**Who needs it and why**
- Plant operators who move dampers, slide gates and valves, and who maintain this equipment themselves.
- They want an electric linear actuator in place of air or hydraulic cylinders, so that no air or oil line has to be run and kept tight.

**What it must do**
- Stroke 457.2 mm (18 inch), in 25 s or less.
- Push and pull 1,500 N; lift 150 kg.
- Hold that load with the power off.
- Stop by itself at both ends. The end positions are set on site with hand tools.
- Survive a jam at full motor force without broken parts.
- Be movable by hand in a power cut.
- Report its position to the plant's controller as a three-wire 1,000 Ω signal.

**What it must fit**
- Pins of 12.7 mm at both ends, 696.5 mm apart when retracted. The driven arm or gate is guided by its own bearings.
- Alternative mounting along the body, adjustable over at least 250 mm: four 14.3 mm holes on a 108 mm circle, 50.8 mm apart across the short side, or two 12.7 mm trunnion pins.
- Two 3/4 NPT conduit entries and an earth terminal.
- Supply 115 V, 60 Hz, single phase; 320 W at most when running.
- Cross-section within 230 × 230 mm. Mass 20 kg at most.

**Duty and surroundings**
- Up to ten strokes out and back an hour.
- Outdoors and in dusty plant, in rain and washdown.
- Bearings, switches and seals are common sizes that a plant fitter can buy and change on a bench.

**Volume, cost and supply**
- 1,000 a year.
- A mid-priced product: purchase price matters, but so do repairs over many years.
- We have our own machining, gear cutting, welding and assembly. Regular suppliers cover mouldings, sheet metal, forgings, castings, extrusions, springs, heat treatment, plating and painting.

**Design reasoning**

**A length budget of 239 mm**

The pins decide the layout. Of the 696.5 mm between them when retracted, 457.2 mm is stroke, which leaves 239.3 mm for everything else. A motor in line with the screw would take about 130 mm of that, and the rest can't hold bearings, nut, guide and two clevises. So the motor lies beside the screw and points forward along the tube. I spend the length as follows: 28.2 mm from the rear pin to the case, 92 mm of gears and bearings, 12.7 mm of overrun at each end, 12 mm of nut flange, a 28.4 mm guide cap and 53.3 mm to the rod pin.

**Holding the load without a brake**

A ball screw would need little power but runs backward under load, so it needs a brake, which wears and costs the operator a repair. I choose a 3/4-6 Acme screw. Its lead angle is 4.6° (4.23 mm of lead on a 16.9 mm pitch diameter), and at about 0.15 friction it is 33% efficient and holds.

The price is motor power. 1,500 N at 20.6 mm/s is 31 W; with screw, gears and bearings at 30% together, the motor must give 103 W. I take a 125 W four-pole capacitor motor at 1,600 rpm. At the screw, 1,500 N needs 1,500 × 4.23 / (2π × 0.33) = 3.1 N m, or about 0.6 N m at the motor, which has 0.75. That corresponds to 1,800 N at the rod. At standstill the motor gives 2.75 times as much, so a jam puts 4,950 N on the whole thrust path. I size for that.

**Two gear stages**

The 110 mm motor can has to clear the 57 mm tube, which puts the motor 90 mm from the screw. A single pair at the 5.5 ratio would need a wheel about 154 mm across. Two stages, 17 to 69 teeth and 40 to 54, fit a case 124 mm wide. All are module 1 in case-hardened 16MnCr5. At stall the first mesh carries about 241 N on 9 mm of face and the second 405 N on 13 mm, 80 to 90 MPa at the tooth roots. Hardening is there for wear.

**The thrust path**

The screw runs in two 7203 angular contact bearings, back to back, with a retaining ring between their outer rings. That one ring takes thrust both ways: its groove in the housing has 162 mm² of shoulder, so 31 MPa at stall. A spacer between the inner rings, held to 0.02 mm, keeps the locknut's force out of the balls.

The C45 screw has a 14.3 mm root. With the rod fully out, about 490 mm of it is in compression, and it would buckle near 17 kN. A bronze washer on its tip runs inside the rod and steadies it.

The phosphor bronze nut has about six turns engaged, some 690 mm², so 2.2 MPa at rated load. Something must keep it from turning. A key along the rod would cut the wiper, so I make the nut square and let its flats slide between four lands in the tube. An aluminium extrusion gives the lands without machining. The hard stops act on the nut's flange, against housing and guide cap, and never on the screw's tip.

The rod is steel tube, 31.7 mm outside, hard chromed and guided in a bronze cap with a wiper.

**Castings, and a clamp that slides**

Body housing, gear cover, motor can and both halves of the switch box are A356 gravity die castings. At 1,000 a year a permanent mould pays, while a pressure die would be too dear. They get about 2° of draft, and 1.5 mm of stock on most machined faces. The rear clevis is cast on the gear cover, with two M10 bolts in line with its lugs.

The mounting clamp is ductile iron from sand, slit and closed by one M12 bolt. It slides on the tube ahead of the motor plug, with 295 mm of adjustment.

**Knowing where the rod is**

Trip rods outside would foul and bend in dusty plant. Instead, a crossed helical pair takes the screw's rotation into a sealed box. There 108 screw turns become 295° at two cams and eight turns at a ten-turn 1 kΩ potentiometer. Each cam works a microswitch rated 1/4 hp, which cuts its own direction directly, so there are no relays and no circuit board to fail. Pressing a sprung plunger frees both cams, and a screwdriver then sets each one.

The joint of the box slants 13°. A level joint at the same mid-height would cut through the conduit ports; one above the ports would wall in the gear train. Slanted, the housing is deep at the ports and low at the cams.

The three motor leads reach the box through a lined hole, sealed by an O-ring. The terminal strip sits on a bracket over the run capacitor, whose tags keep 18 mm free for its pressure interrupter. The earth lead ends on a lug in the box, with an earth screw outside between the ports.

**Putting it together, and taking it apart**

The retaining ring goes into the housing first. The screw, with nut, washer, rod, helical gear and front bearing, enters from the front. The rear bearing, intermediate gears, main gear and locknut follow from behind, then the gear cover. The tube screws on over the rod, and clevis and pins follow. The switch box goes on next, then the motor on four screws, its leads drawn up into the box. The switch unit goes in with the rod retracted and the potentiometer one turn off its stop.

For repair, the motor comes off without opening the gear case. The stator is bonded into its can, for cooling and grip, so a burnt winding means a new can as well. Bearings, switches, O-rings and capacitor are catalogue parts.

**Check against the brief**

- Stroke, pins and pin distance: met, 457.2 mm, 12.7 mm and 696.5 mm.
- Time: met by calculation, 22 s against 25 s.
- Thrust: 1,800 N calculated against 1,500 N; 150 kg needs 1,471 N. The screw's efficiency is assumed, so this is to be tested.
- Holding: met by calculation, as the screw holds down to a friction of 0.08 and I assume 0.15; to be tested under vibration. If it creeps, it needs a brake.
- Jam: the pieces worked out above stand 4,950 N; the winding has a thermal switch. A sudden stop adds the rotor's momentum, which that figure leaves out. That peak, and the pins, lugs, keys and threads, must be worked out before release, then tested.
- Power: 2.9 A at 115 V is 334 VA, so 320 W holds only up to a power factor of 0.96. To be tested, with winding temperature at ten cycles an hour (about 12% running time). If either is too high, the motor must change.
- Nut wear at that duty: not shown; the nut's life has to be calculated before release.
- Cross-section: met, 208 × 204 mm against 230 × 230 mm.
- Mass: estimated 18 kg against 20 kg; to be weighed.
- Body mounting: hole pattern, pins and range met (295 mm against 250 mm); grip to be tested at 4,950 N.
- Position signal: met, over eight of the potentiometer's ten turns.
- Stopping at the ends: each cam's switch cuts the motor; the coast after it is estimated below and is to be tested.
- Setting the ends: met, with a hex key for the cover and a screwdriver for the cams. Re-engaging the gears can move a setting by up to 1.5 mm.
- Hand movement: met, through a slot under the motor plug, with about 0.6 N m at 1,500 N, but slow at 1.3 turns per millimetre.
- Earth: met. Conduit: missed as drawn. The two ports are cut parallel within the taper's range, so they rely on sealant; 3/4 NPT is a taper thread, and they must be tapped to it.
- Weather: gaskets, O-rings and wiper throughout; to be tested. The switch cover has only four screws, so its gasket is soft 2 mm rubber that follows the rim. Each stroke out adds 0.36 litre to the sealed space, which can suck water past the wiper; a breather is needed and isn't in the model yet.
- Repair parts: met for bearings, switches, O-rings and wiper. Missed for the two flat gaskets, which are cut to our own shape and are in no catalogue; the can with its bonded stator must come from us. So that a plant needn't wait for a gasket, the manual carries a full-size pattern of each, 207 × 123 mm and 182 × 172 mm, one to a page. A fitter cuts it on the bench from stock sheet, 0.8 mm oil-proof fibre for the gear case and soft 2 mm NBR for the switch cover.
- Cost: not costed; suppliers' prices are needed first.

Two weak spots remain. At full stroke, nut and cap guide the rod over only 47 mm. The pin distance fixes that, so the rod must take no side load. And without a brake the motor coasts: about 1 mm under load, but an estimated 11 mm unloaded, of the 13.7 mm between switch and stop. If a unit has less drag than I assume, its cams must be set further in. That takes the loaded stroke below 457.2 mm, so to keep the stroke it needs more drag or a brake instead.

design.py (build123d, millimetres) builds the pieces and their assembly, and ends with product, the parts list, where each made piece names the folder of its shop programs. Its other words: bodies: what moves as one, the first standing still; joins: how the copies of a body hold; joints: a tree, each at 0 in the pose drawn; flexible: thin and springy; stops: copies that meet at the end of a range; couples: gears, screws, belts and cables; followers: pushed along until they touch; springs: their two ends; cables: drawn only; order: each copy with the way it comes from, and how far; show: about six seconds of the product at work; stands: false if it is held, hung or bolted down; mounted: what a wall, door or bench holds; set: formed after fitting; carries: the load of its use; yearly: how many are made in a year; spec: the ratings, loads, sizes and flows of such a product; drives: what moves each axis; tools: tool points with their payload; tolerances: datums, sizes and fits that matter, by piece. Part 1 of 3:

FILE: design.py
"""Electric linear actuator: 18 inch stroke, 115 V single phase, with tube clamp and potentiometer."""

import functools
import math

from build123d import *


# Places are given as s, h, w: s forward from the body face along the screw, h from the screw toward the motor,
# w from the screw toward the switch box. Pieces along the screw have h, w, s as x, y, z; those in the box s, h, w.

# ---------------------------------------------------------------- main sizes
STROKE, OVERRUN = 457.2, 12.7  # the working stroke; on to the hard stop at each end, for the motor to coast
TRIP_EARLY = 1  # the limit switches open so far before each end: the rod coasts 1 at rated load, and 11 with no load
PIN_S, REAR_PIN_S, PIN_D, PIN_BORE = 211.1 + STROKE, -28.2, 12.7, 12.8  # 1/2 inch clevis pins
DRAFT, STOCK = 2, 1.5  # of the die castings
PITCH = {2: 0.4, 3: 0.5, 4: 0.7, 5: 0.8, 6: 1, 8: 1.25, 10: 1.5, 12: 1.75}
CLEAR = {2: 2.4, 3: 3.4, 4: 4.5, 5: 5.5, 6: 6.6, 10: 11, 12: 13}
LOCK_WASHER = {3: (6.2, 0.8), 4: (7, 1.2), 5: (9.2, 1.2), 6: (11.1, 1.6), 10: (18.1, 2.2), 12: (21.1, 2.5)}
SHEET_GASKET, GASKET_GAP, FIBRE_GASKET, FIBRE_GAP = 2, 1.6, 0.8, 0.72  # rubber and fibre sheet, free and squeezed
LEAD_IN = 0.5

# ---------------------------------------------------------------- spur gears
MODULE, BACKLASH = 1, 0.08
Z_PINION, Z_WHEEL, Z_SECOND, Z_MAIN = 17, 69, 40, 54
MIDDLE_H = MODULE * (Z_SECOND + Z_MAIN) / 2
MOTOR_H = MIDDLE_H + MODULE * (Z_PINION + Z_WHEEL) / 2
MAIN_S, MAIN_WIDE = 15.5, 13
SECOND_S, WHEEL_S, WHEEL_WIDE, HUB_D, MIDDLE_PIN = 15.3, 29.5, 9, 20, (10, 40)
PINION_S, PINION_WIDE, PINION_BORE, PINION_NECK, PINION_HUB, PINION_SCREW_S = 28.5, 10.5, 9, (14, 49), 19, 53
PINION_SCREW, DOG, DOG_TIP_R = (5, 8), (3.5, 2.5), 2  # the set screw's dog point stands in a hole of the shaft and carries the torque both ways
KEY_W, KEY_D, KEY_HIGH, KEY_PROUD = 3.175, 9.525, 4.37, 1.59  # Woodruff key ANSI 403
KEYWAY_W, KEYWAY_DEEP = 3.19, 1.66
HUB_KEY_LONG, HUB_KEY_SUNK = 8, 1.7

# ---------------------------------------------------------------- gear case
CASE_W, CASE_H0, CASE_H1, CASE_R, GABLE, GABLE_R = 123.8, -48, 159.8, 17, 15, 45
CASE_MID = (CASE_H0 + CASE_H1) / 2
AXIS_Z = CASE_H1
COVER_S, COVER_THIN_S = 14, 4.3
FACE_S, FLANGE_S, WALL_S, WALL_INSET, CORNER_BOSS_S, FRONT_S = COVER_S + FIBRE_GAP, 21, 25, 4, 38, 76
CORNER_SCREWS = [(CASE_MID + i * 79.5, j * 52) for i in (-1, 1) for j in (-1, 1)]
CORNER_NOTCH_S, CORNER_SEAT_S, CORNER_TAP, SPOT_D = 7, 7.8, 14, 12.7
BOLTS, BOLT_SEAT_S, BOLT_SPOT_D, BOLT_TAP = [(0, -50), (0, 50)], 1, 19.5, 22
DOWELS, DOWEL, DOWEL_DEEP, DOWEL_LOOSE = [(16, -54), (110, 53)], (5, 16), 8.5, 7.5
PAD_H0, PAD_H1, PAD_W, SIDE_W, WING_W, WEB_H, NOSE_S, NOSE_D = -2, 88, 67.5, 62, 56.5, 34, 110, 67.5
GEAR_ROOM = [(-38, 0), (-28, 39), (10, 39), (22, 50), (107, 50)]
CORING, CORING_S, THRUST_HUB_D, WEB_CORE = [(-35.5, 0), (-26.5, 36.5), (11, 36.5), (22, 46.5), (36, 46.5)], 66, 52, (13, 22, 35, 103)  # evens out the walls
SPARE_ROOM = [(113, 41), (139, 41), (150, 0)]
GEAR_FLOOR_S, MOTOR_FLOOR_S, MOTOR_ROOM_D, MOTOR_HUB_D, MOTOR_RIB = 40, 48.5, 96, 46, (26, 53)
LUG_R, LUG_HALF, LUG_W0, LUG_W1, BUMP_H, BUMP_R = 15.5, 35, 9.5, 22.8, 62, 13
NUT_POCKET_D, NUT_POCKET_S = 33, 3.8
NAMEPLATE, NAMEPLATE_H, NAMEPLATE_SCREW_W, NAMEPLATE_TAP = (57, 104, 0.61), 93.5, 47, 5.5
NAMEPLATE_SCREWS = [(NAMEPLATE_H, -NAMEPLATE_SCREW_W), (NAMEPLATE_H, NAMEPLATE_SCREW_W)]

# ---------------------------------------------------------------- bearings: bore, outside, width, over the inner ring
THRUST, MOTOR_BEARING, MIDDLE_BEARING, INPUT_BEARING = (17, 40, 12, 24.4), (15, 35, 11, 21.4), (10, 19, 5, 12.9), (6, 13, 5, 8.2)
THRUST_S, CIRCLIP_T, CIRCLIP_GROOVE = 40.5, 1.75, (42.5, 1.85)  # DIN 472, 40 mm
CIRCLIP_S = THRUST_S + THRUST[2]
THRUST_END_S = CIRCLIP_S + CIRCLIP_T + THRUST[2]
RING_FACE_R = (THRUST[0] + THRUST[3]) / 4  # where the inner rings bear on their spacer
MIDDLE_SEAT, MIDDLE_RELIEF, INPUT_SEAT_D = (MIDDLE_BEARING[1] - 0.01, MIDDLE_BEARING[2]), (14, 3), INPUT_BEARING[1] - 0.01

# ---------------------------------------------------------------- motor
SEAT_S, SPIGOT_S, SPIGOT_D, CAN_D, CAN_END_S, CAN_R, CAN_WALL = 75, 63, 104, 109.5, 186, 6, 4.5
EAR_S, EAR_SEAT_S, EAR_CIRCLE, EAR_R, EAR_ROOT, EAR_SPOT_D, SEAT_PLAY, MOTOR_TAP = 86, 85, 62, 7.5, 11, 11.5, 0.7, 15.5
EARS = [(EAR_CIRCLE * math.cos(math.radians(a)), EAR_CIRCLE * math.sin(math.radians(a))) for a in (45, 135, 225, 315)]
CAN_BAND = (110, 102)  # a raised band round the can's root: diameter and end
PLUG_BOSS_D, PLUG_BOSS_S, PLUG_S, PLUG_LONG = 29, 199, 208, 19
NPT_SMALL, NPT_LARGE = (13.4, 1.411, 11.4), (26.4, 1.814, 23.812)  # 1/4 and 3/4 NPT: mean outside of the taper, pitch, drill; cut parallel
STATOR_D, STATOR_BORE, STACK_S, STACK, WINDING, AIR_GAP = 95.25, 56, 95, 50, 18, 0.3
CAN_CORE_D, CAN_MOUTH_D, CAN_HUB_S, CAN_RECESS_D, RING_GROOVE = 94, 96.5, 163.5, 26, (100.8, 66.5, 2.65)
FRONT_BEARING_S, REAR_BEARING_S, WAVE_T, PINION_HOLE_D = 57, 164, 2, 25
STATOR_PLAY, ROTOR_SHRINK = 0.06, 0.03  # the stator slides into the can up to a shoulder, and its bond fills the play
SHAFT_S, SHAFT_END_S, ROTOR_BORE, SHAFT_SLOT, SHAFT_FLAT = 26, 181, 18, (1.6, 3), (0.7, 6.35)

# ---------------------------------------------------------------- tube, rod and screw
TUBE_D, TUBE_BORE, TUBE_S, TUBE_END_S = 57.15, 49.5, 92, 615
TUBE_PITCH, TUBE_THREAD, TUBE_RELIEF = 25.4 / 16, 17, (57.8, 3.15)  # 2 1/4-16 UN
CAVITY_D = THRUST[1] + 0.5  # just passes a bearing, and leaves a shoulder that stops the nut
ROD_D, ROD_BORE, ROD_THREAD, ROD_PITCH, ROD_TAP = 31.7, 23.5, 25.4, 25.4 / 14, (17, 17)  # 1-14 UNS
JAM_AF, JAM_T, JAM_TO_PIN = 34.9, 7.9, 25.4
ROD_END_S = PIN_S - JAM_TO_PIN - JAM_T
SPANNER_HOLES, SPANNER_D, SPANNER_DEEP, SPANNER_BACK = 4, 4.763, 2.2, 4.5  # blind, so that no water gets into the rod, and ahead of the wiper when the rod coasts in
CLEVIS_TIP, CLEVIS_SLOT, CLEVIS_THROAT, CLEVIS_SHANK, CLEVIS_THREAD = 13, 10.3, 16, 45, 24  # 6.4 threads in the rod, 4.7 when trimmed 3.2 outward
CLEVIS_HOLLOW = (16.5, 15)  # takes the screw's tip and its locknut at the hard stop
ACME_D, LEAD, ACME_ROOT, ACME_TIP, ACME_ANGLE = 19.05, 25.4 / 6, 14.3, 1.54, 29  # 3/4-6 Acme
ACME_S, ACME_TURNS, NUT_MINOR, NUT_MAJOR = 93, 120, 14.8, 19.56
ACME_END_S = ACME_S + ACME_TURNS * LEAD
NUT_S, NUT_FLANGE, NUT_LONG, NUT_AF, NUT_D, NUT_RELIEF = TUBE_S + OVERRUN, 12, 26, 34.9, 48, (22.8, 3.15)
LAND_W, LAND_H, LAND_FOOT_H = NUT_AF / 2 + 0.45, 11, 8  # four lands keep the nut from turning, and let it pass where the clamp squeezes the tube
ROD_S = NUT_S + NUT_FLANGE
CAP_S = ROD_S + STROKE + OVERRUN
CAP_THREAD, CAP_PITCH, CAP_THREAD_LONG, CAP_PILOT, CAP_NECK, CAP_RELIEF = 52.4, 25.4 / 18, 16, 51, (50.2, 3.15), (52.9, 3.15)  # 2 1/16-18 UN
CAP_BORE = ROD_D + 0.2  # the chromed rod still runs free with the clamp set at the nose
WIPER_D, WIPER_WIDE, WIPER_BACK, WIPER_MOUTH, CAP_HOLES = 38.1, 4.15, 2, 35, (4, 4, 22)
TAIL_S, TAIL_THREAD, TAIL_RELIEF, TAIL_NUT_T = 5.5, (16, 1.5), (13.7, 15.2, 3), 8
MAIN_KEY_S, COLLAR_D, COLLAR_S, COLLAR_END_S, ACME_RELIEF_D = 23.3, 22.225, 85, 88, 14  # the collar bears the push and the tail locknut's 30 N m
SUPPORT_D, SUPPORT_LONG, TIP_D, TIP_LONG, TIP_RELIEF = 23.15, 6, 8, 17, (6.2, 3, 3)
SUPPORT_HUB_D, SUPPORT_HUB_LONG = 14, 1.5  # a hub on each side keeps the washer's rim clear of the nut and the clevis at the hard stops

# ---------------------------------------------------------------- tube clamp
CLAMP_S, CLAMP_T, CLAMP_H, CLAMP_W, CLAMP_R, CLAMP_HUB, CLAMP_BORE = 380.5, 22.4, 75, 120, 19, (74, 28), 57.5  # slides on the painted tube
CLAMP_EAR_H, CLAMP_EAR_W, CLAMP_EAR_SEAT, CLAMP_SPOT_D, CLAMP_BOLT_H, CLAMP_SLIT = 73, 44, 20, 21.5, 57, 5  # the ears are still 2 apart when the clamp grips
CLAMP_NOTCH = (10, 7, 25)  # cast in the hub along the slit: wide at its mouth, wide at its round end, deep
TRUNNION_W, TRUNNION_PAD, TRUNNION_DEEP, CLAMP_STOCK, CLAMP_DRAFT = 61, 32, 25, 2, 1.5
FLANGE_HOLE, FLANGE_CIRCLE, FLANGE_PITCH = 14.3, 108, 50.8
FLANGE_HOLES = [(i * FLANGE_PITCH / 2, j * math.sqrt(FLANGE_CIRCLE**2 - FLANGE_PITCH**2) / 2) for i in (-1, 1) for j in (-1, 1)]

# ---------------------------------------------------------------- switch box
BOX_S, BOX_H, BOX_LONG, BOX_HIGH, BOX_R, BOX_WALL = 110, 53, 182, 168, 8, 4.5
JOINT_W, SLANT, RIM_T = 96, 13, 7.5
BOX_UNDER_W, BOX_FLOOR_W, BOX_SEAT_W, BOSS_W, BOX_INSET = 63.5, 68.5, 67.5, 75, 4
LID_W, LID_TOP, LID_EDGE, SCALLOP_R, LID_SEAT, LID_SPOT_D = 136, (172, 157), 4, 15, 8, 15.875
LID_SCREWS = [(BOX_S + i * 84, BOX_H + j * 76) for i in (-1, 1) for j in (-1, 1)]
LID_TAP, LID_HOLE, LID_BOSS_R, LID_BOSS_LONG, BOX_CORNER_R, WALL_R = 15, 7, 6.4, 28, 12, 7  # the cover's holes are ISO 273 coarse
PANEL, PANEL_AT, PANEL_DEEP = (108, 25), (93, 14.5), 2
WARNING, WARNING_AT, WARNING_DEEP = (77, 51, 0.46), (84.5, 97), 0.8
PORT_S, PORT_PITCH, PORT_W, PORT_DEEP = 51, 65.1, 92.6, 16  # two 3/4 NPT conduit ports
PORTS = [PORT_S, PORT_S + PORT_PITCH]
PORT_MID_S, PORT_PLUG_H = PORT_S + PORT_PITCH / 2, 144
PORT_PAD, PORT_PAD_W, PORT_H, PORT_WALL = 108, 70, 135, 13.5  # the ports' pad stays behind the rim, and has its thickness inside the box
FLUSH_PLUG_H, EARTH_SEAT_H, EARTH_TAP = PORT_H + 1.5, PORT_H - 1, 8
BOX_SCREWS, BOX_TAP, BOX_SPOT_D = [(46, 8), (46, 78), (102, 10), (102, 27)], 11, 14.287
WIRE_AT, WIRE_D, WIRE_DEEP, FACE_RING_CORD, FACE_RING_DEEP, WIRE_RING = (55, 61), 10, 32, 2.5, 2, 12
QUILL_RING_SEAT, WIRE_RING_SEAT = 26, 17.2
LEAD_BUSH, LEAD_BUSH_FLANGE, LEAD_BUSH_SEAT = (7.1, 9.5, 36.5), (11.9, 1.6), 9.4  # lines the leads' way from the motor room to the box

# ---------------------------------------------------------------- geared limit switch
HELIX, HELIX_MODULE, Z_HELICAL, Z_INPUT, HELICAL_WIDE, INPUT_WIDE = 45, 0.7, 26, 13, 12, 9
UNIT_S, INPUT_H = COLLAR_S - HELICAL_WIDE / 2, HELIX_MODULE * (Z_HELICAL + Z_INPUT) / 2 / math.cos(math.radians(HELIX))
QUILL_D, QUILL_W, QUILL_FLANGE, QUILL_SPIGOT, QUILL_UPPER_W, QUILL_WAY, INPUT_END_W, INPUT_PIN = 20, 14, 25, 18, 64, 10, -7, (2, 10, 8.5)
FINE, FINE_BACKLASH, Z_SMALL, Z_LARGE, Z_IDLER, Z_SETTER, Z_CAM, Z_POT = 0.5, 0.06, 20, 60, 30, 16, 52, 60
POINT_ANGLE, POINT_DEEP, SETTER_HUB = 82, 0.97, (9, 3.5)  # the idler and the setter wheels have pointed tooth ends, which find their way back into mesh
BASE_T, TOP_T, PILLAR, FINE_WIDE = 6.35, 6.35, 25, 2.5
DECK_W = BOSS_W + BASE_T
TOP_W = DECK_W + PILLAR + TOP_T
ARBOR_D, ARBOR_LONG, ARBOR_SPACER, CLUSTER_LONG, CLUSTER_BOSS, CLUSTER_SPIGOT, POST_STEP, END_PLAY = 3, 36, (3.2, 6, 3), 10.7, 0.5, 5.5, 5.4, 0.2
STAGE = FINE * (Z_SMALL + Z_LARGE) / 2
INPUT_AT, ARBOR_AT, POST_AT = (UNIT_S, INPUT_H), (UNIT_S, INPUT_H + STAGE), (UNIT_S, INPUT_H + 2 * STAGE)
POT_AT = (UNIT_S, POST_AT[1] + FINE * (Z_SMALL + Z_POT) / 2)
PLUNGER_AT = (UNIT_S, ARBOR_AT[1] - FINE * (Z_SMALL + Z_IDLER) / 2)
SETTER_REACH, SETTER_ANGLE, CAM_REACH, CAM_ANGLE = FINE * (Z_IDLER + Z_LARGE) / 2, math.radians(-33), FINE * (Z_SETTER + Z_CAM) / 2, math.radians(93)
SETTERS_AT = [(UNIT_S + i * SETTER_REACH * math.cos(SETTER_ANGLE), PLUNGER_AT[1] + SETTER_REACH * math.sin(SETTER_ANGLE)) for i in (-1, 1)]
CAMS_AT = [(s + i * CAM_REACH * math.cos(CAM_ANGLE), h + CAM_REACH * math.sin(CAM_ANGLE)) for i, (s, h) in zip((-1, 1), SETTERS_AT)]
SETTING_D, SETTING_TALL, SETTING_SLOT, SPRING, PUSH, BUSH_D, GEAR_GAP = 5, 14, (0.9, 1.5), (0.7, 9, 3.5, 13, 9.5), 3.5, 7, 0.7
CAM_D, CAM_FLAT, CAM_T, CAM_HUB, CAM_SCREW_Z, CAM_SHORT = 19, 6, 6.5, (11.5, 11.5), 8.5, 19  # the flat gives a lever 10.7 degrees
SWITCH, SWITCH_S, SWITCH_H, SWITCH_HOLES, TAG_PITCH, LEVER = (10.2, 19.8, 6.4), 34.5, 22, 9.5, 8, (28.1, 14, 26)
SEPARATOR, SEPARATOR_HOLE, SWITCH_SCREW_S = (17, 30, 1), 3, SWITCH_S + 2  # a separator insulates each switch's tags from the plate
SWITCH_W = TOP_W + SEPARATOR[2] + SWITCH[2] / 2
SWITCH_SCREWS = [(UNIT_S + i * SWITCH_SCREW_S, SWITCH_H + j * SWITCH_HOLES / 2) for i in (-1, 1) for j in (-1, 1)]
FRAME_HALF, FRAME_H0, FRAME_H1, WAIST_HALF, POT_HALF, TAIL_HALF, BASE_END_H = 40, -8, 48, 12, 33, 24, 115
PILLARS = [(UNIT_S + i * 34, h) for i in (-1, 1) for h in (-2, 42)]
UNIT_SCREWS = [(UNIT_S, -2), (UNIT_S - 18, 109), (UNIT_S + 18, 109)]
POT_BRACKET = dict(t=1.21, inside=37, high=23, foot=12, wide=17)
POT_SCREWS, POT_ADJUST = [(UNIT_S + i * 27.5, POT_AT[1]) for i in (-1, 1)], 1.2  # the bracket's feet are slotted so far each way, to set its gear's backlash
POT_BODY, POT_BUSH, POT_SHAFT, POT_GEAR_W, POT_HUB = (22.2, 17), (9.5, 6), 6.35, DECK_W + 9.3, (13, 8.5)

# ---------------------------------------------------------------- capacitor and terminals
STRIP_S, STRIP_H, STRIP, WAYS, WAY_PITCH, STRIP_SCREW_H = 157, 54, (22, 110, 4.5), 9, 10, 50
CAPACITOR, CAPACITOR_H, CRADLE, FOAM, FOAM_GAP = (60, 33, 73), 9, (53, 74.6, 6), (24, 60, 6), 4.2  # 18 is free beyond the tags, for the interrupter to lift the lid
STRAP = dict(t=1.9, inside=112, high=BOX_FLOOR_W + CAPACITOR[1] + FOAM_GAP - BOSS_W, foot=13.5, wide=38)
STRAP_SCREWS = [(STRIP_S + i * 12.5, STRIP_H + j * 66) for i in (-1, 1) for j in (-1, 1)]
CAPACITOR_AT = (STRIP_S, CAPACITOR_H + CAPACITOR[2] / 2)
STRIP_W = BOSS_W + STRAP["high"] + STRAP["t"]
LUG_AT, LUG_T, LUG_HIGH, LUG_WIRE_Z, BOSS_D, BOSS_TAP = (126, -3), 2.5, 15, 10, 12, {4: 8, 5: 7.7}

UP = (Align.CENTER, Align.CENTER, Align.MIN)
DOWN = (Align.CENTER, Align.CENTER, Align.MAX)
FLIP = Rot(180, 0, 0)
tan, sin, cos = (lambda a, f=f: f(math.radians(a)) for f in (math.tan, math.sin, math.cos))


# ================================================================ sketches and features that many pieces share
def level(z):
    return Plane.XY.offset(z)


def polar(r, angle):
    return (r * cos(angle), r * sin(angle))


def stepped(start, steps, chamfer=LEAD_IN, inside=False, sharp=()):
    """(r, z) corners of a turned face from its (diameter, end) steps; edges are chamfered, but those at the z in sharp."""
    way, corners = -1 if inside else 1, []
    for k, (d, end) in enumerate(steps):
        for z, side in ((steps[k - 1][1] if k else start, 1), (end, -1)):
            rise = way * (d - steps[k - side][0]) / 2 if 0 <= k - side < len(steps) else chamfer
            c = 0 if z in sharp else min(chamfer, rise)
            corners += [(d / 2 - way * c, z), (d / 2, z + side * c)][::side] if c > 0.01 else [(d / 2, z)]
    return [p for k, p in enumerate(corners) if not k or math.dist(p, corners[k - 1]) > 1e-6]


def half_section(outside, bore=None):
    """The sketch that is revolved about z."""
    inner = bore or [(0, outside[0][1]), (0, outside[-1][1])]
    with BuildSketch(Plane.XZ) as section:
        Polygon(*outside, *inner[::-1], align=None)
    return section.sketch


def round_at(z, d, places=((0, 0),)):
    with BuildSketch(level(z)) as circles:
        with Locations(*places):
            Circle(d / 2)
    return circles.sketch


def plate_at(z, x, y, r, at=(0, 0)):
    with BuildSketch(level(z)) as outline:
        with Locations(at):
            RectangleRounded(x, y, r)
    return outline.sketch


def sink(places, z, profile, way=-1, plane=Plane.XY):
    """Cuts a hole of (r, depth) corners at each place of a plane, from height z, downward (-1) or upward (1)."""
    cutter = Solid.revolve(half_section([(r, way * depth) for r, depth in profile]).face(), 360, Axis.Z)
    with Locations(*[plane.location * Pos(x, y, z) for x, y in places]):
        add(cutter, mode=Mode.SUBTRACT)


def edges_at(part, z, where=lambda at: True):
    """The edges that lie level at a height, and whose middle meets a condition."""
    return [edge for edge in part.edges() if all(abs((edge @ t).Z - z) < 1e-4 for t in (0, 0.5, 1)) and where(edge @ 0.5)]


def plain(d, depth, over=2):
    return [(d / 2, -over), (d / 2, depth)]


def seat(d, depth, *deeper):
    """A bore with a lead-in, and any smaller (diameter, depth) below it."""
    corners = [(d / 2 + LEAD_IN + 0.5, -0.5), (d / 2, LEAD_IN), (d / 2, depth)]
    for smaller, further in deeper:
        corners += [(smaller / 2, corners[-1][1]), (smaller / 2, further)]
    return corners


def tap_drill(d):
    return round(d - PITCH[d], 1)


def drill_depth(d, depth):
    return depth + 2 * PITCH[d]


def tapped(d, depth):
    return [*plain(d, depth), (tap_drill(d) / 2, depth), (tap_drill(d) / 2, drill_depth(d, depth))]


def tip_d(module, teeth, helix=0):
    return module * (teeth / cos(helix) + 2)


def gear_outline(module, teeth, backlash, helix=0):
    """A 20 degree involute gear, square to its axis; a tooth stands on x."""
    pressure = math.atan(tan(20) / cos(helix))
    pitch_r = module * teeth / 2 / cos(helix)
    base, root, tip = pitch_r * math.cos(pressure), pitch_r - 1.25 * module, pitch_r + module
    involute = lambda a: math.tan(a) - a
    half = lambda r: math.degrees(math.pi / 2 / teeth - backlash / 2 / pitch_r + involute(pressure) - involute(math.acos(min(base / r, 1))))
    foot, step, edges = max(base, root), 360 / teeth, []
    for a in (k * step for k in range(teeth)):
        for side in (-1, 1):
            edges.append(Edge.make_three_point_arc(*[polar(r, a + side * half(r)) for r in (foot, (foot + tip) / 2, tip)]))
            if root < base:
                edges.append(Edge.make_line(polar(root, a + side * half(foot)), polar(foot, a + side * half(foot))))
        edges.append(Edge.make_line(polar(tip, a - half(tip)), polar(tip, a + half(tip))))
        edges.append(Edge.make_line(polar(root, a + half(foot)), polar(root, a + step - half(foot))))
    return Face(Wire(edges))


def toothed(outside, bore, module, teeth, backlash, z0, z1, helix=0):
    """A turned blank with teeth from z0 to z1; helical ones are right-handed."""
    outline, root = gear_outline(module, teeth, backlash, helix), tip_d(module, teeth, helix) / 2 - 2.25 * module
    hub = [(root - 0.1 if r > root and z0 <= z <= z1 else r, z) for r, z in outside]
    with BuildPart() as gear:
        if helix:
            add(Pos(0, 0, z0) * Solid.extrude_linear_with_rotation(outline, (0, 0, 0), (0, 0, z1 - z0), twist(module, teeth, z1 - z0)))
        else:
            extrude(Pos(0, 0, z0) * outline, z1 - z0, dir=(0, 0, 1))
        if outside[0][1] < z0 or outside[-1][1] > z1:
            revolve(half_section([p for k, p in enumerate(hub) if not k or p != hub[k - 1]]), Axis.Z)
        if bore:
            revolve(half_section(bore), Axis.Z, mode=Mode.SUBTRACT)
    return gear.part


def twist(module, teeth, length):
    return 360 * length * sin(HELIX) / (math.pi * module * teeth)


def cut_keyway(bore, z0, z1):
    with Locations((0, 0, z0)):
        Box(bore / 2 + KEYWAY_DEEP, KEYWAY_W, z1 - z0, align=(Align.MIN, Align.CENTER, Align.MIN), mode=Mode.SUBTRACT)


def hexagon(af, z0, z1):
    """A hexagon with its corners turned off at both ends."""
    corner = af / 2 / cos(30)
    drop = (corner - af / 2) * tan(30)
    with BuildPart() as part:
        with BuildSketch(level(z0)):
            RegularPolygon(corner, 6)
        extrude(amount=z1 - z0)
        revolve(half_section([(af / 2 - 0.05, z0), (corner + 0.05, z0 + drop), (corner + 0.05, z1 - drop), (af / 2 - 0.05, z1)]), Axis.Z, mode=Mode.INTERSECT)
    return part.part


# ================================================================ gear case
def case_outline(s, inset=0):
    """The gabled outline of the gear case."""
    half, top_r = CASE_W / 2 - inset, GABLE_R - inset
    apex = (CASE_H1 - CASE_H0) / 2 - GABLE_R + top_r / cos(GABLE)
    eave = apex - half * tan(GABLE)
    with BuildSketch(level(s)) as outline:
        with Locations((CASE_MID, 0)):
            Polygon((apex, 0), (eave, half), (-eave, half), (-apex, 0), (-eave, -half), (eave, -half), align=None)
        fillet([v for v in outline.vertices() if abs(v.Y) < 1e-6], top_r)
        fillet([v for v in outline.vertices() if abs(v.Y) > half - 1e-6], CASE_R - inset)
    return outline.sketch


def room_outline(s, corners, r):
    """An outline that is the same on both sides of the h axis."""
    with BuildSketch(level(s)) as outline:
        Polygon(*corners[::-1], *[(h, -w) for h, w in corners if w], align=None)
        fillet(outline.vertices(), r)
    return outline.sketch


def motor_flange(s, grow=0, h=0):
    """The motor's flange with its four ears."""
    with BuildSketch(level(s)) as flange:
        with Locations((h, 0)):
            Circle(CAN_D / 2 + grow)
        flare = math.degrees(math.atan((EAR_ROOT - EAR_R) / (EAR_CIRCLE - CAN_D / 2)))
        x, y = polar(EAR_R + grow, 90 - flare)
        with Locations((h, 0)), PolarLocations(EAR_CIRCLE, 4, 45):
            Circle(EAR_R + grow)
            Polygon((x, y), (x - 15, y + 15 * tan(flare)), (x - 15, -y - 15 * tan(flare)), (x, -y), align=None)
        fillet([v for v in flange.vertices() if abs(math.hypot(v.X - h, v.Y) - CAN_D / 2 - grow) < 1e-4 and abs(v.Y) > 1], 3 - grow)
    return flange.sketch


SIDE = Plane(origin=(0, 0, 0), x_dir=(0, 0, 1), z_dir=(0, 1, 0))  # s, h and w in a piece that is built along the screw
MOTOR_AT, MIDDLE_AT = (MOTOR_H, 0), (MIDDLE_H, 0)
MOTOR_SCREWS = [(MOTOR_H + h, w) for h, w in EARS]
MOTOR_HUB_S = FRONT_BEARING_S + MOTOR_BEARING[2]
NOSE_BORE = [(TUBE_D / 2 + 1, NOSE_S), (TUBE_D / 2, NOSE_S - 1), (TUBE_D / 2, TUBE_S + TUBE_RELIEF[1]), (TUBE_RELIEF[0] / 2, TUBE_S + TUBE_RELIEF[1]), (TUBE_RELIEF[0] / 2, TUBE_S)]
CAVITY = [(CAVITY_D / 2, TUBE_S), (CAVITY_D / 2, THRUST_END_S + 1.5), (THRUST[1] / 2 - 0.15, THRUST_END_S + 0.5)]


@functools.cache
def body_casting():
    rear = FACE_S - STOCK
    with BuildPart() as casting:
        loft([case_outline(rear), case_outline(FLANGE_S, 0.3), case_outline(WALL_S, WALL_INSET), case_outline(FRONT_S, WALL_INSET + (FRONT_S - WALL_S) * tan(DRAFT))], ruled=True)
        fillet(edges_at(casting, FRONT_S), 2.5)
        extrude(round_at(rear, 17, CORNER_SCREWS), CORNER_BOSS_S - rear, taper=DRAFT)
        # side pads, which run forward as wings and are tied to the nose by a web
        with BuildPart() as pads:
            extrude(plate_at(rear, PAD_H1 - PAD_H0, 2 * PAD_W, 5, ((PAD_H0 + PAD_H1) / 2, 0)), NOSE_S - rear, taper=DRAFT)
            extrude(round_at(FRONT_S, NOSE_D), NOSE_S - FRONT_S, taper=DRAFT)
            fillet(edges_at(pads, NOSE_S, lambda at: abs(at.Y) > NOSE_D / 2), 2)
            revolve(half_section([(NOSE_D / 2 + 3, FRONT_S), (NOSE_D / 2 + 0.8, FRONT_S + 0.8), (NOSE_D / 2 - 0.2, FRONT_S + 3.2)]), Axis.Z)
            extrude(plate_at(FRONT_S, 100, 2 * WING_W, 10, (WEB_H + 50, 0)), NOSE_S - FRONT_S, taper=-DRAFT, mode=Mode.SUBTRACT)
        for corners, r in ((GEAR_ROOM, 8), (SPARE_ROOM, 5)):
            with BuildPart(mode=Mode.SUBTRACT) as room:
                extrude(room_outline(rear, corners, r), GEAR_FLOOR_S - rear, taper=DRAFT)
                fillet(room.edges().group_by(Axis.Z)[-1], 2.5)
        with BuildPart(mode=Mode.SUBTRACT):
            extrude(room_outline(GEAR_FLOOR_S - 3, CORING, 5), CORING_S - GEAR_FLOOR_S + 3, taper=DRAFT)
            d, h, w, end = WEB_CORE
            extrude(round_at(CORING_S, d, [(h, -w), (h, w)]), end - CORING_S, taper=DRAFT)
            extrude(round_at(GEAR_FLOOR_S, THRUST_HUB_D), CORING_S - GEAR_FLOOR_S, taper=-DRAFT, mode=Mode.SUBTRACT)
            extrude(plate_at(GEAR_FLOOR_S, 40, MOTOR_RIB[0], 3, (THRUST_HUB_D / 2 + 10, 0)), CORING_S - GEAR_FLOOR_S, taper=-DRAFT, mode=Mode.SUBTRACT)
        with BuildPart(mode=Mode.SUBTRACT) as motor_room:
            extrude(round_at(FRONT_S, MOTOR_ROOM_D, [MOTOR_AT]), MOTOR_FLOOR_S - FRONT_S, taper=DRAFT)
            fillet(motor_room.edges().group_by(Axis.Z)[0], 2.5)
        extrude(round_at(MOTOR_HUB_S, MOTOR_HUB_D, [MOTOR_AT]), GEAR_FLOOR_S + 1 - MOTOR_HUB_S, taper=-DRAFT)
        extrude(plate_at(MOTOR_RIB[1], 40, MOTOR_RIB[0], 3, (MIDDLE_H + 9, 0)), -8, taper=-DRAFT)
        # cored bores; a web stays in each
        extrude(round_at(MOTOR_HUB_S, MOTOR_BEARING[1] - 2 * STOCK, [MOTOR_AT]), FRONT_BEARING_S + STOCK - MOTOR_HUB_S, taper=DRAFT, mode=Mode.SUBTRACT)
        extrude(round_at(NOSE_S, TUBE_D - 3 * STOCK), TUBE_S + STOCK - NOSE_S, taper=DRAFT, mode=Mode.SUBTRACT)
        extrude(round_at(TUBE_S + STOCK, CAVITY_D - STOCK), GEAR_FLOOR_S + 4 - TUBE_S - STOCK, taper=DRAFT, mode=Mode.SUBTRACT)
    return casting.part


def make_body_housing():
    with BuildPart() as body:
        add(body_casting())
        # from the rear
        split(bisect_by=level(FACE_S), keep=Keep.TOP)
        sink(CORNER_SCREWS, FACE_S, tapped(6, CORNER_TAP), 1)
        sink(BOLTS, FACE_S, tapped(10, BOLT_TAP), 1)
        sink(DOWELS, FACE_S, plain(DOWEL[0] - 0.02, DOWEL_DEEP), 1)
        sink([(0, 0)], GEAR_FLOOR_S, seat(THRUST[1], THRUST_END_S + 1 - GEAR_FLOOR_S), 1)
        sink([(0, 0)], CIRCLIP_S + (CIRCLIP_T - CIRCLIP_GROOVE[1]) / 2, plain(*CIRCLIP_GROOVE, over=0), 1)
        sink([MIDDLE_AT], GEAR_FLOOR_S, seat(*MIDDLE_SEAT, (MIDDLE_RELIEF[0], MIDDLE_BEARING[2] + MIDDLE_RELIEF[1])), 1)
        # from the front
        extrude(motor_flange(SEAT_S, SEAT_PLAY, MOTOR_H), FRONT_S - SEAT_S, mode=Mode.SUBTRACT)
        with BuildPart(mode=Mode.SUBTRACT):
            revolve(half_section([(MOTOR_ROOM_D / 2 - 5, SPIGOT_S - 1), (SPIGOT_D / 2, SPIGOT_S - 1), (SPIGOT_D / 2, SEAT_S - 1), (SPIGOT_D / 2 + 1, SEAT_S)],
                                 [(MOTOR_ROOM_D / 2 - 6, SPIGOT_S - 1), (MOTOR_ROOM_D / 2 - 6, SEAT_S)]).moved(Pos(MOTOR_H, 0)), Axis((MOTOR_H, 0, 0), (0, 0, 1)))
        sink([MOTOR_AT], MOTOR_HUB_S, seat(*MOTOR_BEARING[1:3], (PINION_HOLE_D, MOTOR_HUB_S - GEAR_FLOOR_S + 1)))
        sink(MOTOR_SCREWS, SEAT_S, tapped(6, MOTOR_TAP))
        revolve(half_section(NOSE_BORE + CAVITY), Axis.Z, mode=Mode.SUBTRACT)
        # from the switch side
        split(bisect_by=SIDE.offset(SIDE_W), keep=Keep.BOTTOM)
        sink([INPUT_AT], SIDE_W, [*plain(QUILL_RING_SEAT, FACE_RING_DEEP), (QUILL_D / 2, FACE_RING_DEEP), (QUILL_D / 2, SIDE_W - INPUT_END_W)], plane=SIDE)
        sink([WIRE_AT], SIDE_W, [*plain(WIRE_RING_SEAT, FACE_RING_DEEP), (WIRE_D / 2, FACE_RING_DEEP), (WIRE_D / 2, WIRE_DEEP)], plane=SIDE)
        sink(BOX_SCREWS, SIDE_W, tapped(6, BOX_TAP), plane=SIDE)
    return body.part


@functools.cache
def gear_cover_casting():
    front = COVER_S + STOCK
    with BuildPart() as casting:
        loft([case_outline(front), case_outline(-STOCK, (front + STOCK) * tan(DRAFT))])
        # a thick pad carries the lugs and the intermediate bearing
        with BuildPart(mode=Mode.INTERSECT):
            extrude(plate_at(COVER_THIN_S, 260, 160, 5, (CASE_MID, 0)), 20)
            with BuildSketch(level(COVER_THIN_S)) as pad:
                apex = BUMP_H + BUMP_R
                flank = (apex - LUG_HALF) * tan(30)
                Polygon((-LUG_HALF - 2, -70), (LUG_HALF + 2, -70), (LUG_HALF + 2, -flank), (apex + 2, 0), (LUG_HALF + 2, flank), (LUG_HALF + 2, 70), (-LUG_HALF - 2, 70), align=None)
                fillet(pad.vertices().sort_by(Axis.X)[-1], BUMP_R)
                fillet([v for v in pad.vertices() if abs(abs(v.Y) - flank) < 1e-6], 4)
            extrude(amount=-COVER_THIN_S, taper=15)
        for h, w in CORNER_SCREWS:
            notch = (h + math.copysign(12, h - CASE_MID), w + math.copysign(12, w))
            extrude(plate_at(CORNER_NOTCH_S, 40, 40, 8, notch), -CORNER_NOTCH_S, taper=-2 * DRAFT, mode=Mode.SUBTRACT)
        with BuildPart() as lugs:
            with BuildSketch(Plane.XZ):
                reach = math.hypot(LUG_HALF, REAR_PIN_S - 1)
                touch = polar(LUG_R, math.degrees(math.atan2(1 - REAR_PIN_S, LUG_HALF) - math.acos(LUG_R / reach)))
                with BuildLine():
                    Polyline((touch[0], REAR_PIN_S + touch[1]), (LUG_HALF, 1), (-LUG_HALF, 1), (-touch[0], REAR_PIN_S + touch[1]))
                    ThreePointArc((-touch[0], REAR_PIN_S + touch[1]), (0, REAR_PIN_S - LUG_R), (touch[0], REAR_PIN_S + touch[1]))
                make_face()
            extrude(amount=LUG_W1 + 1, both=True)
            tip, lean = REAR_PIN_S - LUG_R - 1, (LUG_R - REAR_PIN_S + 2) * tan(DRAFT)
            # the lugs' drafted outer faces, then the gap between them
            for root, end, mode in ((LUG_W1, LUG_W1 - lean, Mode.INTERSECT), (LUG_W0, LUG_W0 + lean, Mode.SUBTRACT)):
                with BuildSketch(Plane.YZ.offset(-LUG_HALF - 1)):
                    Polygon((-root, 1), (-end, tip), (end, tip), (root, 1), align=None)
                extrude(amount=2 * LUG_HALF + 2, mode=mode)
        fillet(edges_at(casting, 0, lambda at: LUG_W0 - 1 < abs(at.Y) < LUG_W1 + 1 and abs(at.X) < 1), 2)
        with BuildPart(mode=Mode.SUBTRACT) as pocket:
            extrude(round_at(front, NUT_POCKET_D), NUT_POCKET_S - front, taper=2 * DRAFT)
            fillet(pocket.edges().group_by(Axis.Z)[0], 2.5)
    return casting.part


def make_gear_cover():
    with BuildPart() as cover:
        add(gear_cover_casting())
        split(bisect_by=level(COVER_S), keep=Keep.BOTTOM)
        sink([MIDDLE_AT], COVER_S, seat(*MIDDLE_SEAT, (MIDDLE_RELIEF[0], MIDDLE_BEARING[2] + MIDDLE_RELIEF[1])))
        sink(DOWELS, COVER_S, plain(DOWEL[0] + 0.03, DOWEL_LOOSE))
        sink(CORNER_SCREWS, COVER_S, plain(CLEAR[6], COVER_S))
        sink(CORNER_SCREWS, CORNER_SEAT_S, plain(SPOT_D, 0), 1)
        sink(BOLTS, COVER_S, plain(CLEAR[10], COVER_S))
        sink(BOLTS, BOLT_SEAT_S, plain(BOLT_SPOT_D, 0), 1)
        sink(NAMEPLATE_SCREWS, COVER_THIN_S, tapped(3, NAMEPLATE_TAP), 1)
        sink([(REAR_PIN_S, 0)], LUG_W1, plain(PIN_BORE, 2 * LUG_W1), plane=SIDE)
    return cover.part


def case_gasket_outline():
    with BuildSketch() as outline:
        add(case_outline(0, 0.2))
        add([room_outline(0, GEAR_ROOM, 8), room_outline(0, SPARE_ROOM, 5)], mode=Mode.SUBTRACT)
        for places, d in ((CORNER_SCREWS, CLEAR[6]), (BOLTS, CLEAR[10]), (DOWELS, DOWEL[0] + 0.4)):
            with Locations(*places):
                Circle(d / 2, mode=Mode.SUBTRACT)
    return outline.sketch


def make_case_gasket():
    with BuildPart() as gasket:
        extrude(case_gasket_outline(), FIBRE_GASKET)
    return gasket.part


def make_nameplate():
    with BuildPart() as plate:
        extrude(plate_at(0, *NAMEPLATE[:2], 8), NAMEPLATE[2])
        sink([(0, w) for h, w in NAMEPLATE_SCREWS], NAMEPLATE[2], plain(CLEAR[3], 1))
    return plate.part


# ================================================================ motor
CAN_BORE = stepped(SPIGOT_S, [(CAN_MOUTH_D, STACK_S - 2), (STATOR_D + STATOR_PLAY, STACK_S + STACK)], 0.7, inside=True, sharp=[STACK_S + STACK])
CAN_SPIGOT = [(SPIGOT_D / 2 - 0.6, SPIGOT_S), (SPIGOT_D / 2 - 0.03, SPIGOT_S + 1.5), (SPIGOT_D / 2 - 0.03, SEAT_S)]
CAN_SEAT_S = REAR_BEARING_S + MOTOR_BEARING[2] + WAVE_T


@functools.cache
def motor_can_casting():
    parting, floor = SEAT_S - STOCK, CAN_END_S - CAN_WALL
    with BuildPart() as casting:
        extrude(round_at(parting, CAN_D - 0.4), CAN_END_S - parting, taper=DRAFT)
        fillet(casting.edges().group_by(Axis.Z)[-1], CAN_R)
        extrude(round_at(CAN_END_S, PLUG_BOSS_D + 1), PLUG_BOSS_S - CAN_END_S, taper=2 * DRAFT)
        fillet(casting.edges().group_by(Axis.Z)[-1], 1.5)
        fillet(casting.edges().filter_by(GeomType.CIRCLE).filter_by_position(Axis.Z, CAN_END_S - 0.01, CAN_END_S + 0.01).sort_by(SortBy.RADIUS)[0], 2)
        extrude(motor_flange(parting), EAR_S - parting, taper=DRAFT / 2 + 0.5)
        extrude(round_at(parting, CAN_BAND[0]), CAN_BAND[1] - parting, taper=DRAFT / 2 + 0.5)
        extrude(round_at(parting, SPIGOT_D + 2 * STOCK), SPIGOT_S - STOCK - parting, taper=DRAFT)
        with BuildPart(mode=Mode.SUBTRACT) as room:
            extrude(round_at(SPIGOT_S - STOCK, CAN_CORE_D), floor - SPIGOT_S + STOCK, taper=DRAFT)
            extrude(round_at(CAN_HUB_S, MOTOR_HUB_D), floor - CAN_HUB_S, taper=-DRAFT, mode=Mode.SUBTRACT)
            fillet(room.edges().group_by(Axis.Z)[-1], 3)
        extrude(round_at(CAN_HUB_S, MOTOR_BEARING[1] - 2 * STOCK), CAN_SEAT_S - 1 - CAN_HUB_S, taper=DRAFT, mode=Mode.SUBTRACT)
        extrude(round_at(CAN_SEAT_S - 1, CAN_RECESS_D), floor + 1 - CAN_SEAT_S + 1, taper=2 * DRAFT, mode=Mode.SUBTRACT)
    return casting.part


def make_motor_can():
    groove_d, groove_s, groove_wide = RING_GROOVE
    with BuildPart() as can:
        add(motor_can_casting())
        split(bisect_by=level(SPIGOT_S), keep=Keep.TOP)
        revolve(half_section([(80, SPIGOT_S), (80, SEAT_S)], CAN_SPIGOT), Axis.Z, mode=Mode.SUBTRACT)
        revolve(half_section([(60, groove_s), (60, groove_s + groove_wide)], [(groove_d / 2, groove_s), (groove_d / 2, groove_s + groove_wide)]), Axis.Z, mode=Mode.SUBTRACT)
        revolve(half_section(CAN_BORE), Axis.Z, mode=Mode.SUBTRACT)
        sink([(0, 0)], CAN_HUB_S, seat(MOTOR_BEARING[1] + 0.01, CAN_SEAT_S - CAN_HUB_S), 1)
        sink([(0, 0)], PLUG_BOSS_S, plain(NPT_SMALL[0], PLUG_BOSS_S - CAN_SEAT_S))
        sink(EARS, EAR_SEAT_S, [*plain(EAR_SPOT_D, 0), (CLEAR[6] / 2, 0), (CLEAR[6] / 2, 12)])
    return can.part


PINION_CLIP = (7, PINION_S - 1.05, 0.95)
MOTOR_SHAFT = stepped(SHAFT_S, [(PINION_BORE - 0.02, FRONT_BEARING_S + 0.2), (MOTOR_BEARING[0] + 0.01, MOTOR_HUB_S), (ROTOR_BORE - 0.2, STACK_S - 1), (ROTOR_BORE + ROTOR_SHRINK, STACK_S + STACK),
                                (ROTOR_BORE + 2, REAR_BEARING_S), (MOTOR_BEARING[0] + 0.01, CAN_SEAT_S), (11, SHAFT_END_S)], 0.4)


def cut_groove(d, z, wide, outside=30):
    revolve(half_section([(outside / 2, z), (outside / 2, z + wide)], [(d / 2, z), (d / 2, z + wide)]), Axis.Z, mode=Mode.SUBTRACT)


def cut_slot(top, wide, deep):
    with Locations((0, 0, top)):
        Box(20, wide, deep, align=DOWN, mode=Mode.SUBTRACT)


def make_motor_shaft():
    with BuildPart() as shaft:
        revolve(half_section(MOTOR_SHAFT), Axis.Z)
        cut_groove(*PINION_CLIP)
        with Locations((PINION_BORE / 2 - SHAFT_FLAT[0], 0, PINION_SCREW_S)):
            Box(2, PINION_BORE, SHAFT_FLAT[1], align=(Align.MIN, Align.CENTER, Align.CENTER), mode=Mode.SUBTRACT)
        sink([(0, PINION_SCREW_S)], DOG_TIP_R, plain(*DOG, over=0), 1, Plane.YZ)
        cut_slot(SHAFT_END_S, *SHAFT_SLOT)  # for a screwdriver, to move the rod by hand: clockwise extends
    return shaft.part


def make_stator():
    with BuildPart() as stator:
        revolve(half_section(stepped(0, [(STATOR_D, STACK)]), [(STATOR_BORE / 2, 0), (STATOR_BORE / 2, STACK)]), Axis.Z)
        with BuildSketch(Plane.XZ):
            with Locations((STATOR_BORE / 2 + 8, STACK / 2)):
                RectangleRounded(12, STACK + 2 * WINDING, 4)
        revolve(axis=Axis.Z)
    return stator.part


def make_rotor():
    with BuildPart() as rotor:
        revolve(half_section(stepped(0, [(STATOR_BORE - 2 * AIR_GAP, STACK)], 0.2), stepped(0, [(ROTOR_BORE, STACK)], inside=True)), Axis.Z)
        revolve(half_section(stepped(-9, [(STATOR_BORE - 3, STACK + 9)], 1), [(17, -9), (17, STACK + 9)]), Axis.Z)
    return rotor.part


# ================================================================ spur gears
PINION = stepped(PINION_S, [(tip_d(MODULE, Z_PINION), PINION_S + PINION_WIDE), PINION_NECK, (PINION_HUB, FRONT_BEARING_S)], 0.4, sharp=[PINION_NECK[1]]), stepped(PINION_S, [(PINION_BORE, FRONT_BEARING_S)], inside=True)
SECOND_S0, SECOND_S1 = COVER_S + END_PLAY, GEAR_FLOOR_S - END_PLAY
SECOND = (stepped(SECOND_S0, [(12.6, SECOND_S), (tip_d(MODULE, Z_SECOND), WHEEL_S), (HUB_D + 0.03, WHEEL_S + WHEEL_WIDE + 0.4), (12.6, SECOND_S1)], 0.3),
          stepped(SECOND_S0, [(MIDDLE_PIN[0] - 0.02, SECOND_S1)], 0.3, inside=True))
WHEEL = stepped(0, [(tip_d(MODULE, Z_WHEEL), WHEEL_WIDE)], 0.3), stepped(0, [(HUB_D, WHEEL_WIDE)], 0.6, inside=True)
MAIN_GEAR = stepped(0, [(tip_d(MODULE, Z_MAIN), MAIN_WIDE)], 0.3), stepped(0, [(THRUST[0] + 0.03, MAIN_WIDE)], inside=True)
HUB_KEY_S = WHEEL_S + WHEEL_WIDE / 2 + 0.2


def make_motor_pinion():
    with BuildPart() as pinion:
        add(toothed(*PINION, MODULE, Z_PINION, BACKLASH, PINION_S, PINION_S + PINION_WIDE))
        sink([(0, PINION_SCREW_S)], 0, plain(PINION_SCREW[0], 12, over=0), 1, Plane.YZ)
    return pinion.part


def make_intermediate_pinion():
    with BuildPart() as pinion:
        add(toothed(*SECOND, MODULE, Z_SECOND, BACKLASH, SECOND_S, WHEEL_S))
        with BuildSketch(Plane.YZ.offset(HUB_D / 2 - HUB_KEY_SUNK)):
            with Locations((0, HUB_KEY_S)):
                SlotOverall(HUB_KEY_LONG, KEY_W, rotation=90)
        extrude(amount=3, mode=Mode.SUBTRACT)
    return pinion.part


def make_intermediate_wheel():
    with BuildPart() as wheel:
        add(toothed(*WHEEL, MODULE, Z_WHEEL, BACKLASH, 0, WHEEL_WIDE))
        cut_keyway(HUB_D, 0, WHEEL_WIDE)
    return wheel.part


def make_main_gear():
    with BuildPart() as gear:
        add(toothed(*MAIN_GEAR, MODULE, Z_MAIN, BACKLASH, 0, MAIN_WIDE))
        cut_keyway(THRUST[0], 0, MAIN_WIDE)
    return gear.part


# ================================================================ screw, nut, rod and tube
SCREW_TAIL = stepped(TAIL_S, [(TAIL_THREAD[0], TAIL_RELIEF[1] + TAIL_RELIEF[2]), (THRUST[0] + 0.005, COLLAR_S), (COLLAR_D, COLLAR_END_S)], 1, sharp=[COLLAR_S, COLLAR_END_S])
SCREW_TIP = stepped(ACME_END_S, [(TIP_D, ACME_END_S + TIP_LONG)], 1, sharp=[ACME_END_S])
KEY_CENTRE = THRUST[0] / 2 + KEY_PROUD - KEY_HIGH + KEY_D / 2

GEAR_SPACER_LONG, HELICAL_LONG = THRUST_S - MAIN_S - MAIN_WIDE, COLLAR_S - THRUST_END_S
GEAR_SPACER = stepped(0, [(21.6, GEAR_SPACER_LONG)], 0.3), stepped(0, [(THRUST[0] + 0.1, GEAR_SPACER_LONG)], 0.3, inside=True)
BEARING_SPACER = stepped(0, [(24, CIRCLIP_T)], 0.3), stepped(0, [(THRUST[0] + 0.1, CIRCLIP_T)], 0.3, inside=True)
HELICAL = stepped(HELICAL_WIDE - HELICAL_LONG, [(23.6, 0), (tip_d(HELIX_MODULE, Z_HELICAL, HELIX), HELICAL_WIDE)], 0.3), stepped(HELICAL_WIDE - HELICAL_LONG, [(THRUST[0] + 0.03, HELICAL_WIDE)], 0.3, inside=True)
SUPPORT = stepped(0, [(SUPPORT_HUB_D, SUPPORT_HUB_LONG), (SUPPORT_D, SUPPORT_LONG - SUPPORT_HUB_LONG), (SUPPORT_HUB_D, SUPPORT_LONG)]), stepped(0, [(TIP_D + 0.1, SUPPORT_LONG)], inside=True)
DRIVE_NUT = stepped(0, [(NUT_D, NUT_FLANGE), (ROD_THREAD, NUT_LONG)], 1, sharp=[0]), stepped(0, [(NUT_MINOR, NUT_LONG)], inside=True)
KEY_TURN = -twist(HELIX_MODULE, Z_HELICAL, HELICAL_WIDE / 2)  # of the screw: a helical tooth faces the switch input
NUT_PHASE = (ACME_S + LEAD * (180 - KEY_TURN) / 360 - NUT_S) % LEAD  # where the nut's groove crosses its x axis
ROD_LONG, TUBE_LONG, CAP_LONG = ROD_END_S - ROD_S, TUBE_END_S - TUBE_S, TUBE_END_S - CAP_S
ROD = stepped(0, [(ROD_D, ROD_LONG)], 0.8), stepped(0, [(ROD_THREAD, ROD_TAP[0]), (ROD_BORE, ROD_LONG - ROD_TAP[1]), (ROD_THREAD, ROD_LONG)], inside=True, sharp=[ROD_TAP[0], ROD_LONG - ROD_TAP[1]])
CAP = (stepped(0, [(CAP_PILOT - 0.1, CAP_LONG - CAP_THREAD_LONG), (CAP_THREAD, CAP_LONG)], 0.75, sharp=[CAP_LONG - CAP_THREAD_LONG]),
       stepped(0, [(CAP_BORE, CAP_LONG - WIPER_BACK - WIPER_WIDE), (WIPER_MOUTH, CAP_LONG)], inside=True, sharp=[CAP_LONG - WIPER_BACK - WIPER_WIDE]))
CLEVIS = stepped(-CLEVIS_SHANK, [(ROD_THREAD, CLEVIS_TIP)], 1.5)


def acme_groove(floor, mouth):
    """One turn of the thread's groove, from its floor radius out past its mouth."""
    half = ACME_TIP / 2 + abs(mouth - floor) * tan(ACME_ANGLE / 2)
    with BuildPart() as groove:
        with BuildSketch(Plane.XZ):
            Polygon((floor, -ACME_TIP / 2), (mouth, -half), (mouth, half), (floor, ACME_TIP / 2), align=None)
        sweep(path=Edge.make_helix(LEAD, LEAD, floor), is_frenet=True)
    return groove.part


def acme_thread():
    """One lead of the screw, repeated over the threaded length."""
    groove = acme_groove(ACME_ROOT / 2, ACME_D / 2 + 0.5)
    one = Solid.make_cylinder(ACME_D / 2, LEAD).cut(*[Pos(0, 0, k * LEAD) * groove for k in (-1, 0, 1)])
    first, last = one.faces().filter_by(Plane.XY).sort_by(Axis.Z)
    flanks = [face for face in one.faces() if face.geom_type != GeomType.PLANE]
    turns = [Pos(0, 0, ACME_S + k * LEAD) for k in range(ACME_TURNS)]
    return Solid(Shell([first.moved(turns[0]), last.moved(turns[-1]), *[face.moved(turn) for turn in turns for face in flanks]]))


def make_acme_screw():
    with BuildPart() as screw:
        with BuildPart():
            revolve(half_section([*SCREW_TAIL, (ACME_RELIEF_D / 2, COLLAR_END_S), (ACME_RELIEF_D / 2, ACME_S)]), Axis.Z)
            revolve(half_section(SCREW_TIP), Axis.Z)
            cut_groove(*TAIL_RELIEF)
            cut_groove(TIP_RELIEF[0], ACME_END_S + TIP_RELIEF[1], TIP_RELIEF[2])
            with Locations(*[Pos(KEY_CENTRE, 0, s) * Rot(90, 0, 0) for s in (MAIN_KEY_S, UNIT_S)]):
                Cylinder(KEY_D / 2, KEY_W, mode=Mode.SUBTRACT)
        add(acme_thread())
    return screw.part


def turned(outside, bore=None):
    with BuildPart() as part:
        revolve(half_section(outside, bore), Axis.Z)
    return part.part


def make_gear_spacer():
    return turned(*GEAR_SPACER)


def make_bearing_spacer():
    return turned(*BEARING_SPACER)


def make_support_washer():
    return turned(*SUPPORT)


def make_helical_gear():
    with BuildPart() as gear:
        add(toothed(*HELICAL, HELIX_MODULE, Z_HELICAL, BACKLASH, 0, HELICAL_WIDE, HELIX))
        cut_keyway(THRUST[0], HELICAL_WIDE - HELICAL_LONG, HELICAL_WIDE)
    return gear.part


def make_drive_nut():
    groove = acme_groove(NUT_MAJOR / 2, NUT_MINOR / 2 - 0.5)
    with BuildPart() as nut:
        revolve(half_section(*DRIVE_NUT), Axis.Z)
        cut_groove(NUT_RELIEF[0], NUT_FLANGE, NUT_RELIEF[1])
        Box(NUT_AF, NUT_AF, NUT_LONG, align=UP, mode=Mode.INTERSECT)
        with Locations(*[(0, 0, NUT_PHASE + k * LEAD) for k in range(-2, math.ceil(NUT_LONG / LEAD) + 1)]):
            add(groove, mode=Mode.SUBTRACT)
    return nut.part


def make_rod():
    with BuildPart() as rod:
        revolve(half_section(*ROD), Axis.Z)
        with PolarLocations(0, SPANNER_HOLES):
            sink([(0, ROD_LONG - SPANNER_BACK)], ROD_D / 2, plain(SPANNER_D, SPANNER_DEEP), plane=Plane.YZ)  # for a pin spanner
    return rod.part


def make_clevis():
    with BuildPart() as clevis:
        revolve(half_section(CLEVIS), Axis.Z)
        sink([(0, 0)], -CLEVIS_SHANK, plain(*CLEVIS_HOLLOW), 1)
        with Locations((0, 0, -CLEVIS_THROAT)):
            Box(ROD_D, CLEVIS_SLOT, CLEVIS_THROAT + CLEVIS_TIP, align=UP, mode=Mode.SUBTRACT)
        sink([(0, 0)], ROD_THREAD / 2, plain(PIN_BORE, ROD_THREAD + 1), plane=SIDE)
    return clevis.part


def tube_section():
    with BuildSketch() as section:
        Circle(TUBE_D / 2)
        with BuildSketch(mode=Mode.SUBTRACT) as bore:
            Circle(TUBE_BORE / 2)
            for i in (-1, 1):
                for j in (-1, 1):
                    Polygon((i * LAND_H, j * LAND_W), (i * TUBE_D / 2, j * LAND_W), (i * LAND_FOOT_H, j * TUBE_BORE / 2), align=None, mode=Mode.SUBTRACT)
            fillet([v for v in bore.vertices() if abs(v.Y) > 1], 1)
    return section.sketch


TUBE_NOSE = [(CAP_PILOT / 2, TUBE_LONG - CAP_LONG), (CAP_PILOT / 2, TUBE_LONG - CAP_THREAD_LONG - CAP_RELIEF[1]), (CAP_RELIEF[0] / 2, TUBE_LONG - CAP_THREAD_LONG - CAP_RELIEF[1]),
             (CAP_RELIEF[0] / 2, TUBE_LONG - CAP_THREAD_LONG), (CAP_THREAD / 2, TUBE_LONG - CAP_THREAD_LONG), (CAP_THREAD / 2, TUBE_LONG - 0.2), (CAP_THREAD / 2 + 0.2, TUBE_LONG)]
TUBE_EDGE = 1


def make_tube():
    with BuildPart() as tube:
        extrude(tube_section(), TUBE_LONG)
        chamfer(tube.edges().filter_by(GeomType.CIRCLE).group_by(SortBy.RADIUS)[-1], TUBE_EDGE)
        revolve(half_section(TUBE_NOSE), Axis.Z, mode=Mode.SUBTRACT)
    return tube.part


def make_guide_cap():
    with BuildPart() as cap:
        revolve(half_section(*CAP), Axis.Z)
        cut_groove(CAP_NECK[0], CAP_LONG - CAP_THREAD_LONG - CAP_NECK[1], CAP_NECK[1], TUBE_D)
        sink([(0, 0)], CAP_LONG - WIPER_BACK, plain(WIPER_D, WIPER_WIDE, over=0))
        sink([(-CAP_HOLES[2], 0), (CAP_HOLES[2], 0)], CAP_LONG, plain(*CAP_HOLES[:2]))  # for a pin spanner
    return cap.part


def make_wiper():
    r = ROD_D / 2
    return turned([(WIPER_D / 2, 0.05), (WIPER_D / 2, WIPER_WIDE - 0.05), (r + 1.5, WIPER_WIDE - 0.05), (r + 0.5, WIPER_WIDE + WIPER_BACK + 0.5)],
                  [(r + 0.6, 0.05), (r + 0.4, WIPER_WIDE), (r - 0.2, WIPER_WIDE + WIPER_BACK + 0.5)])
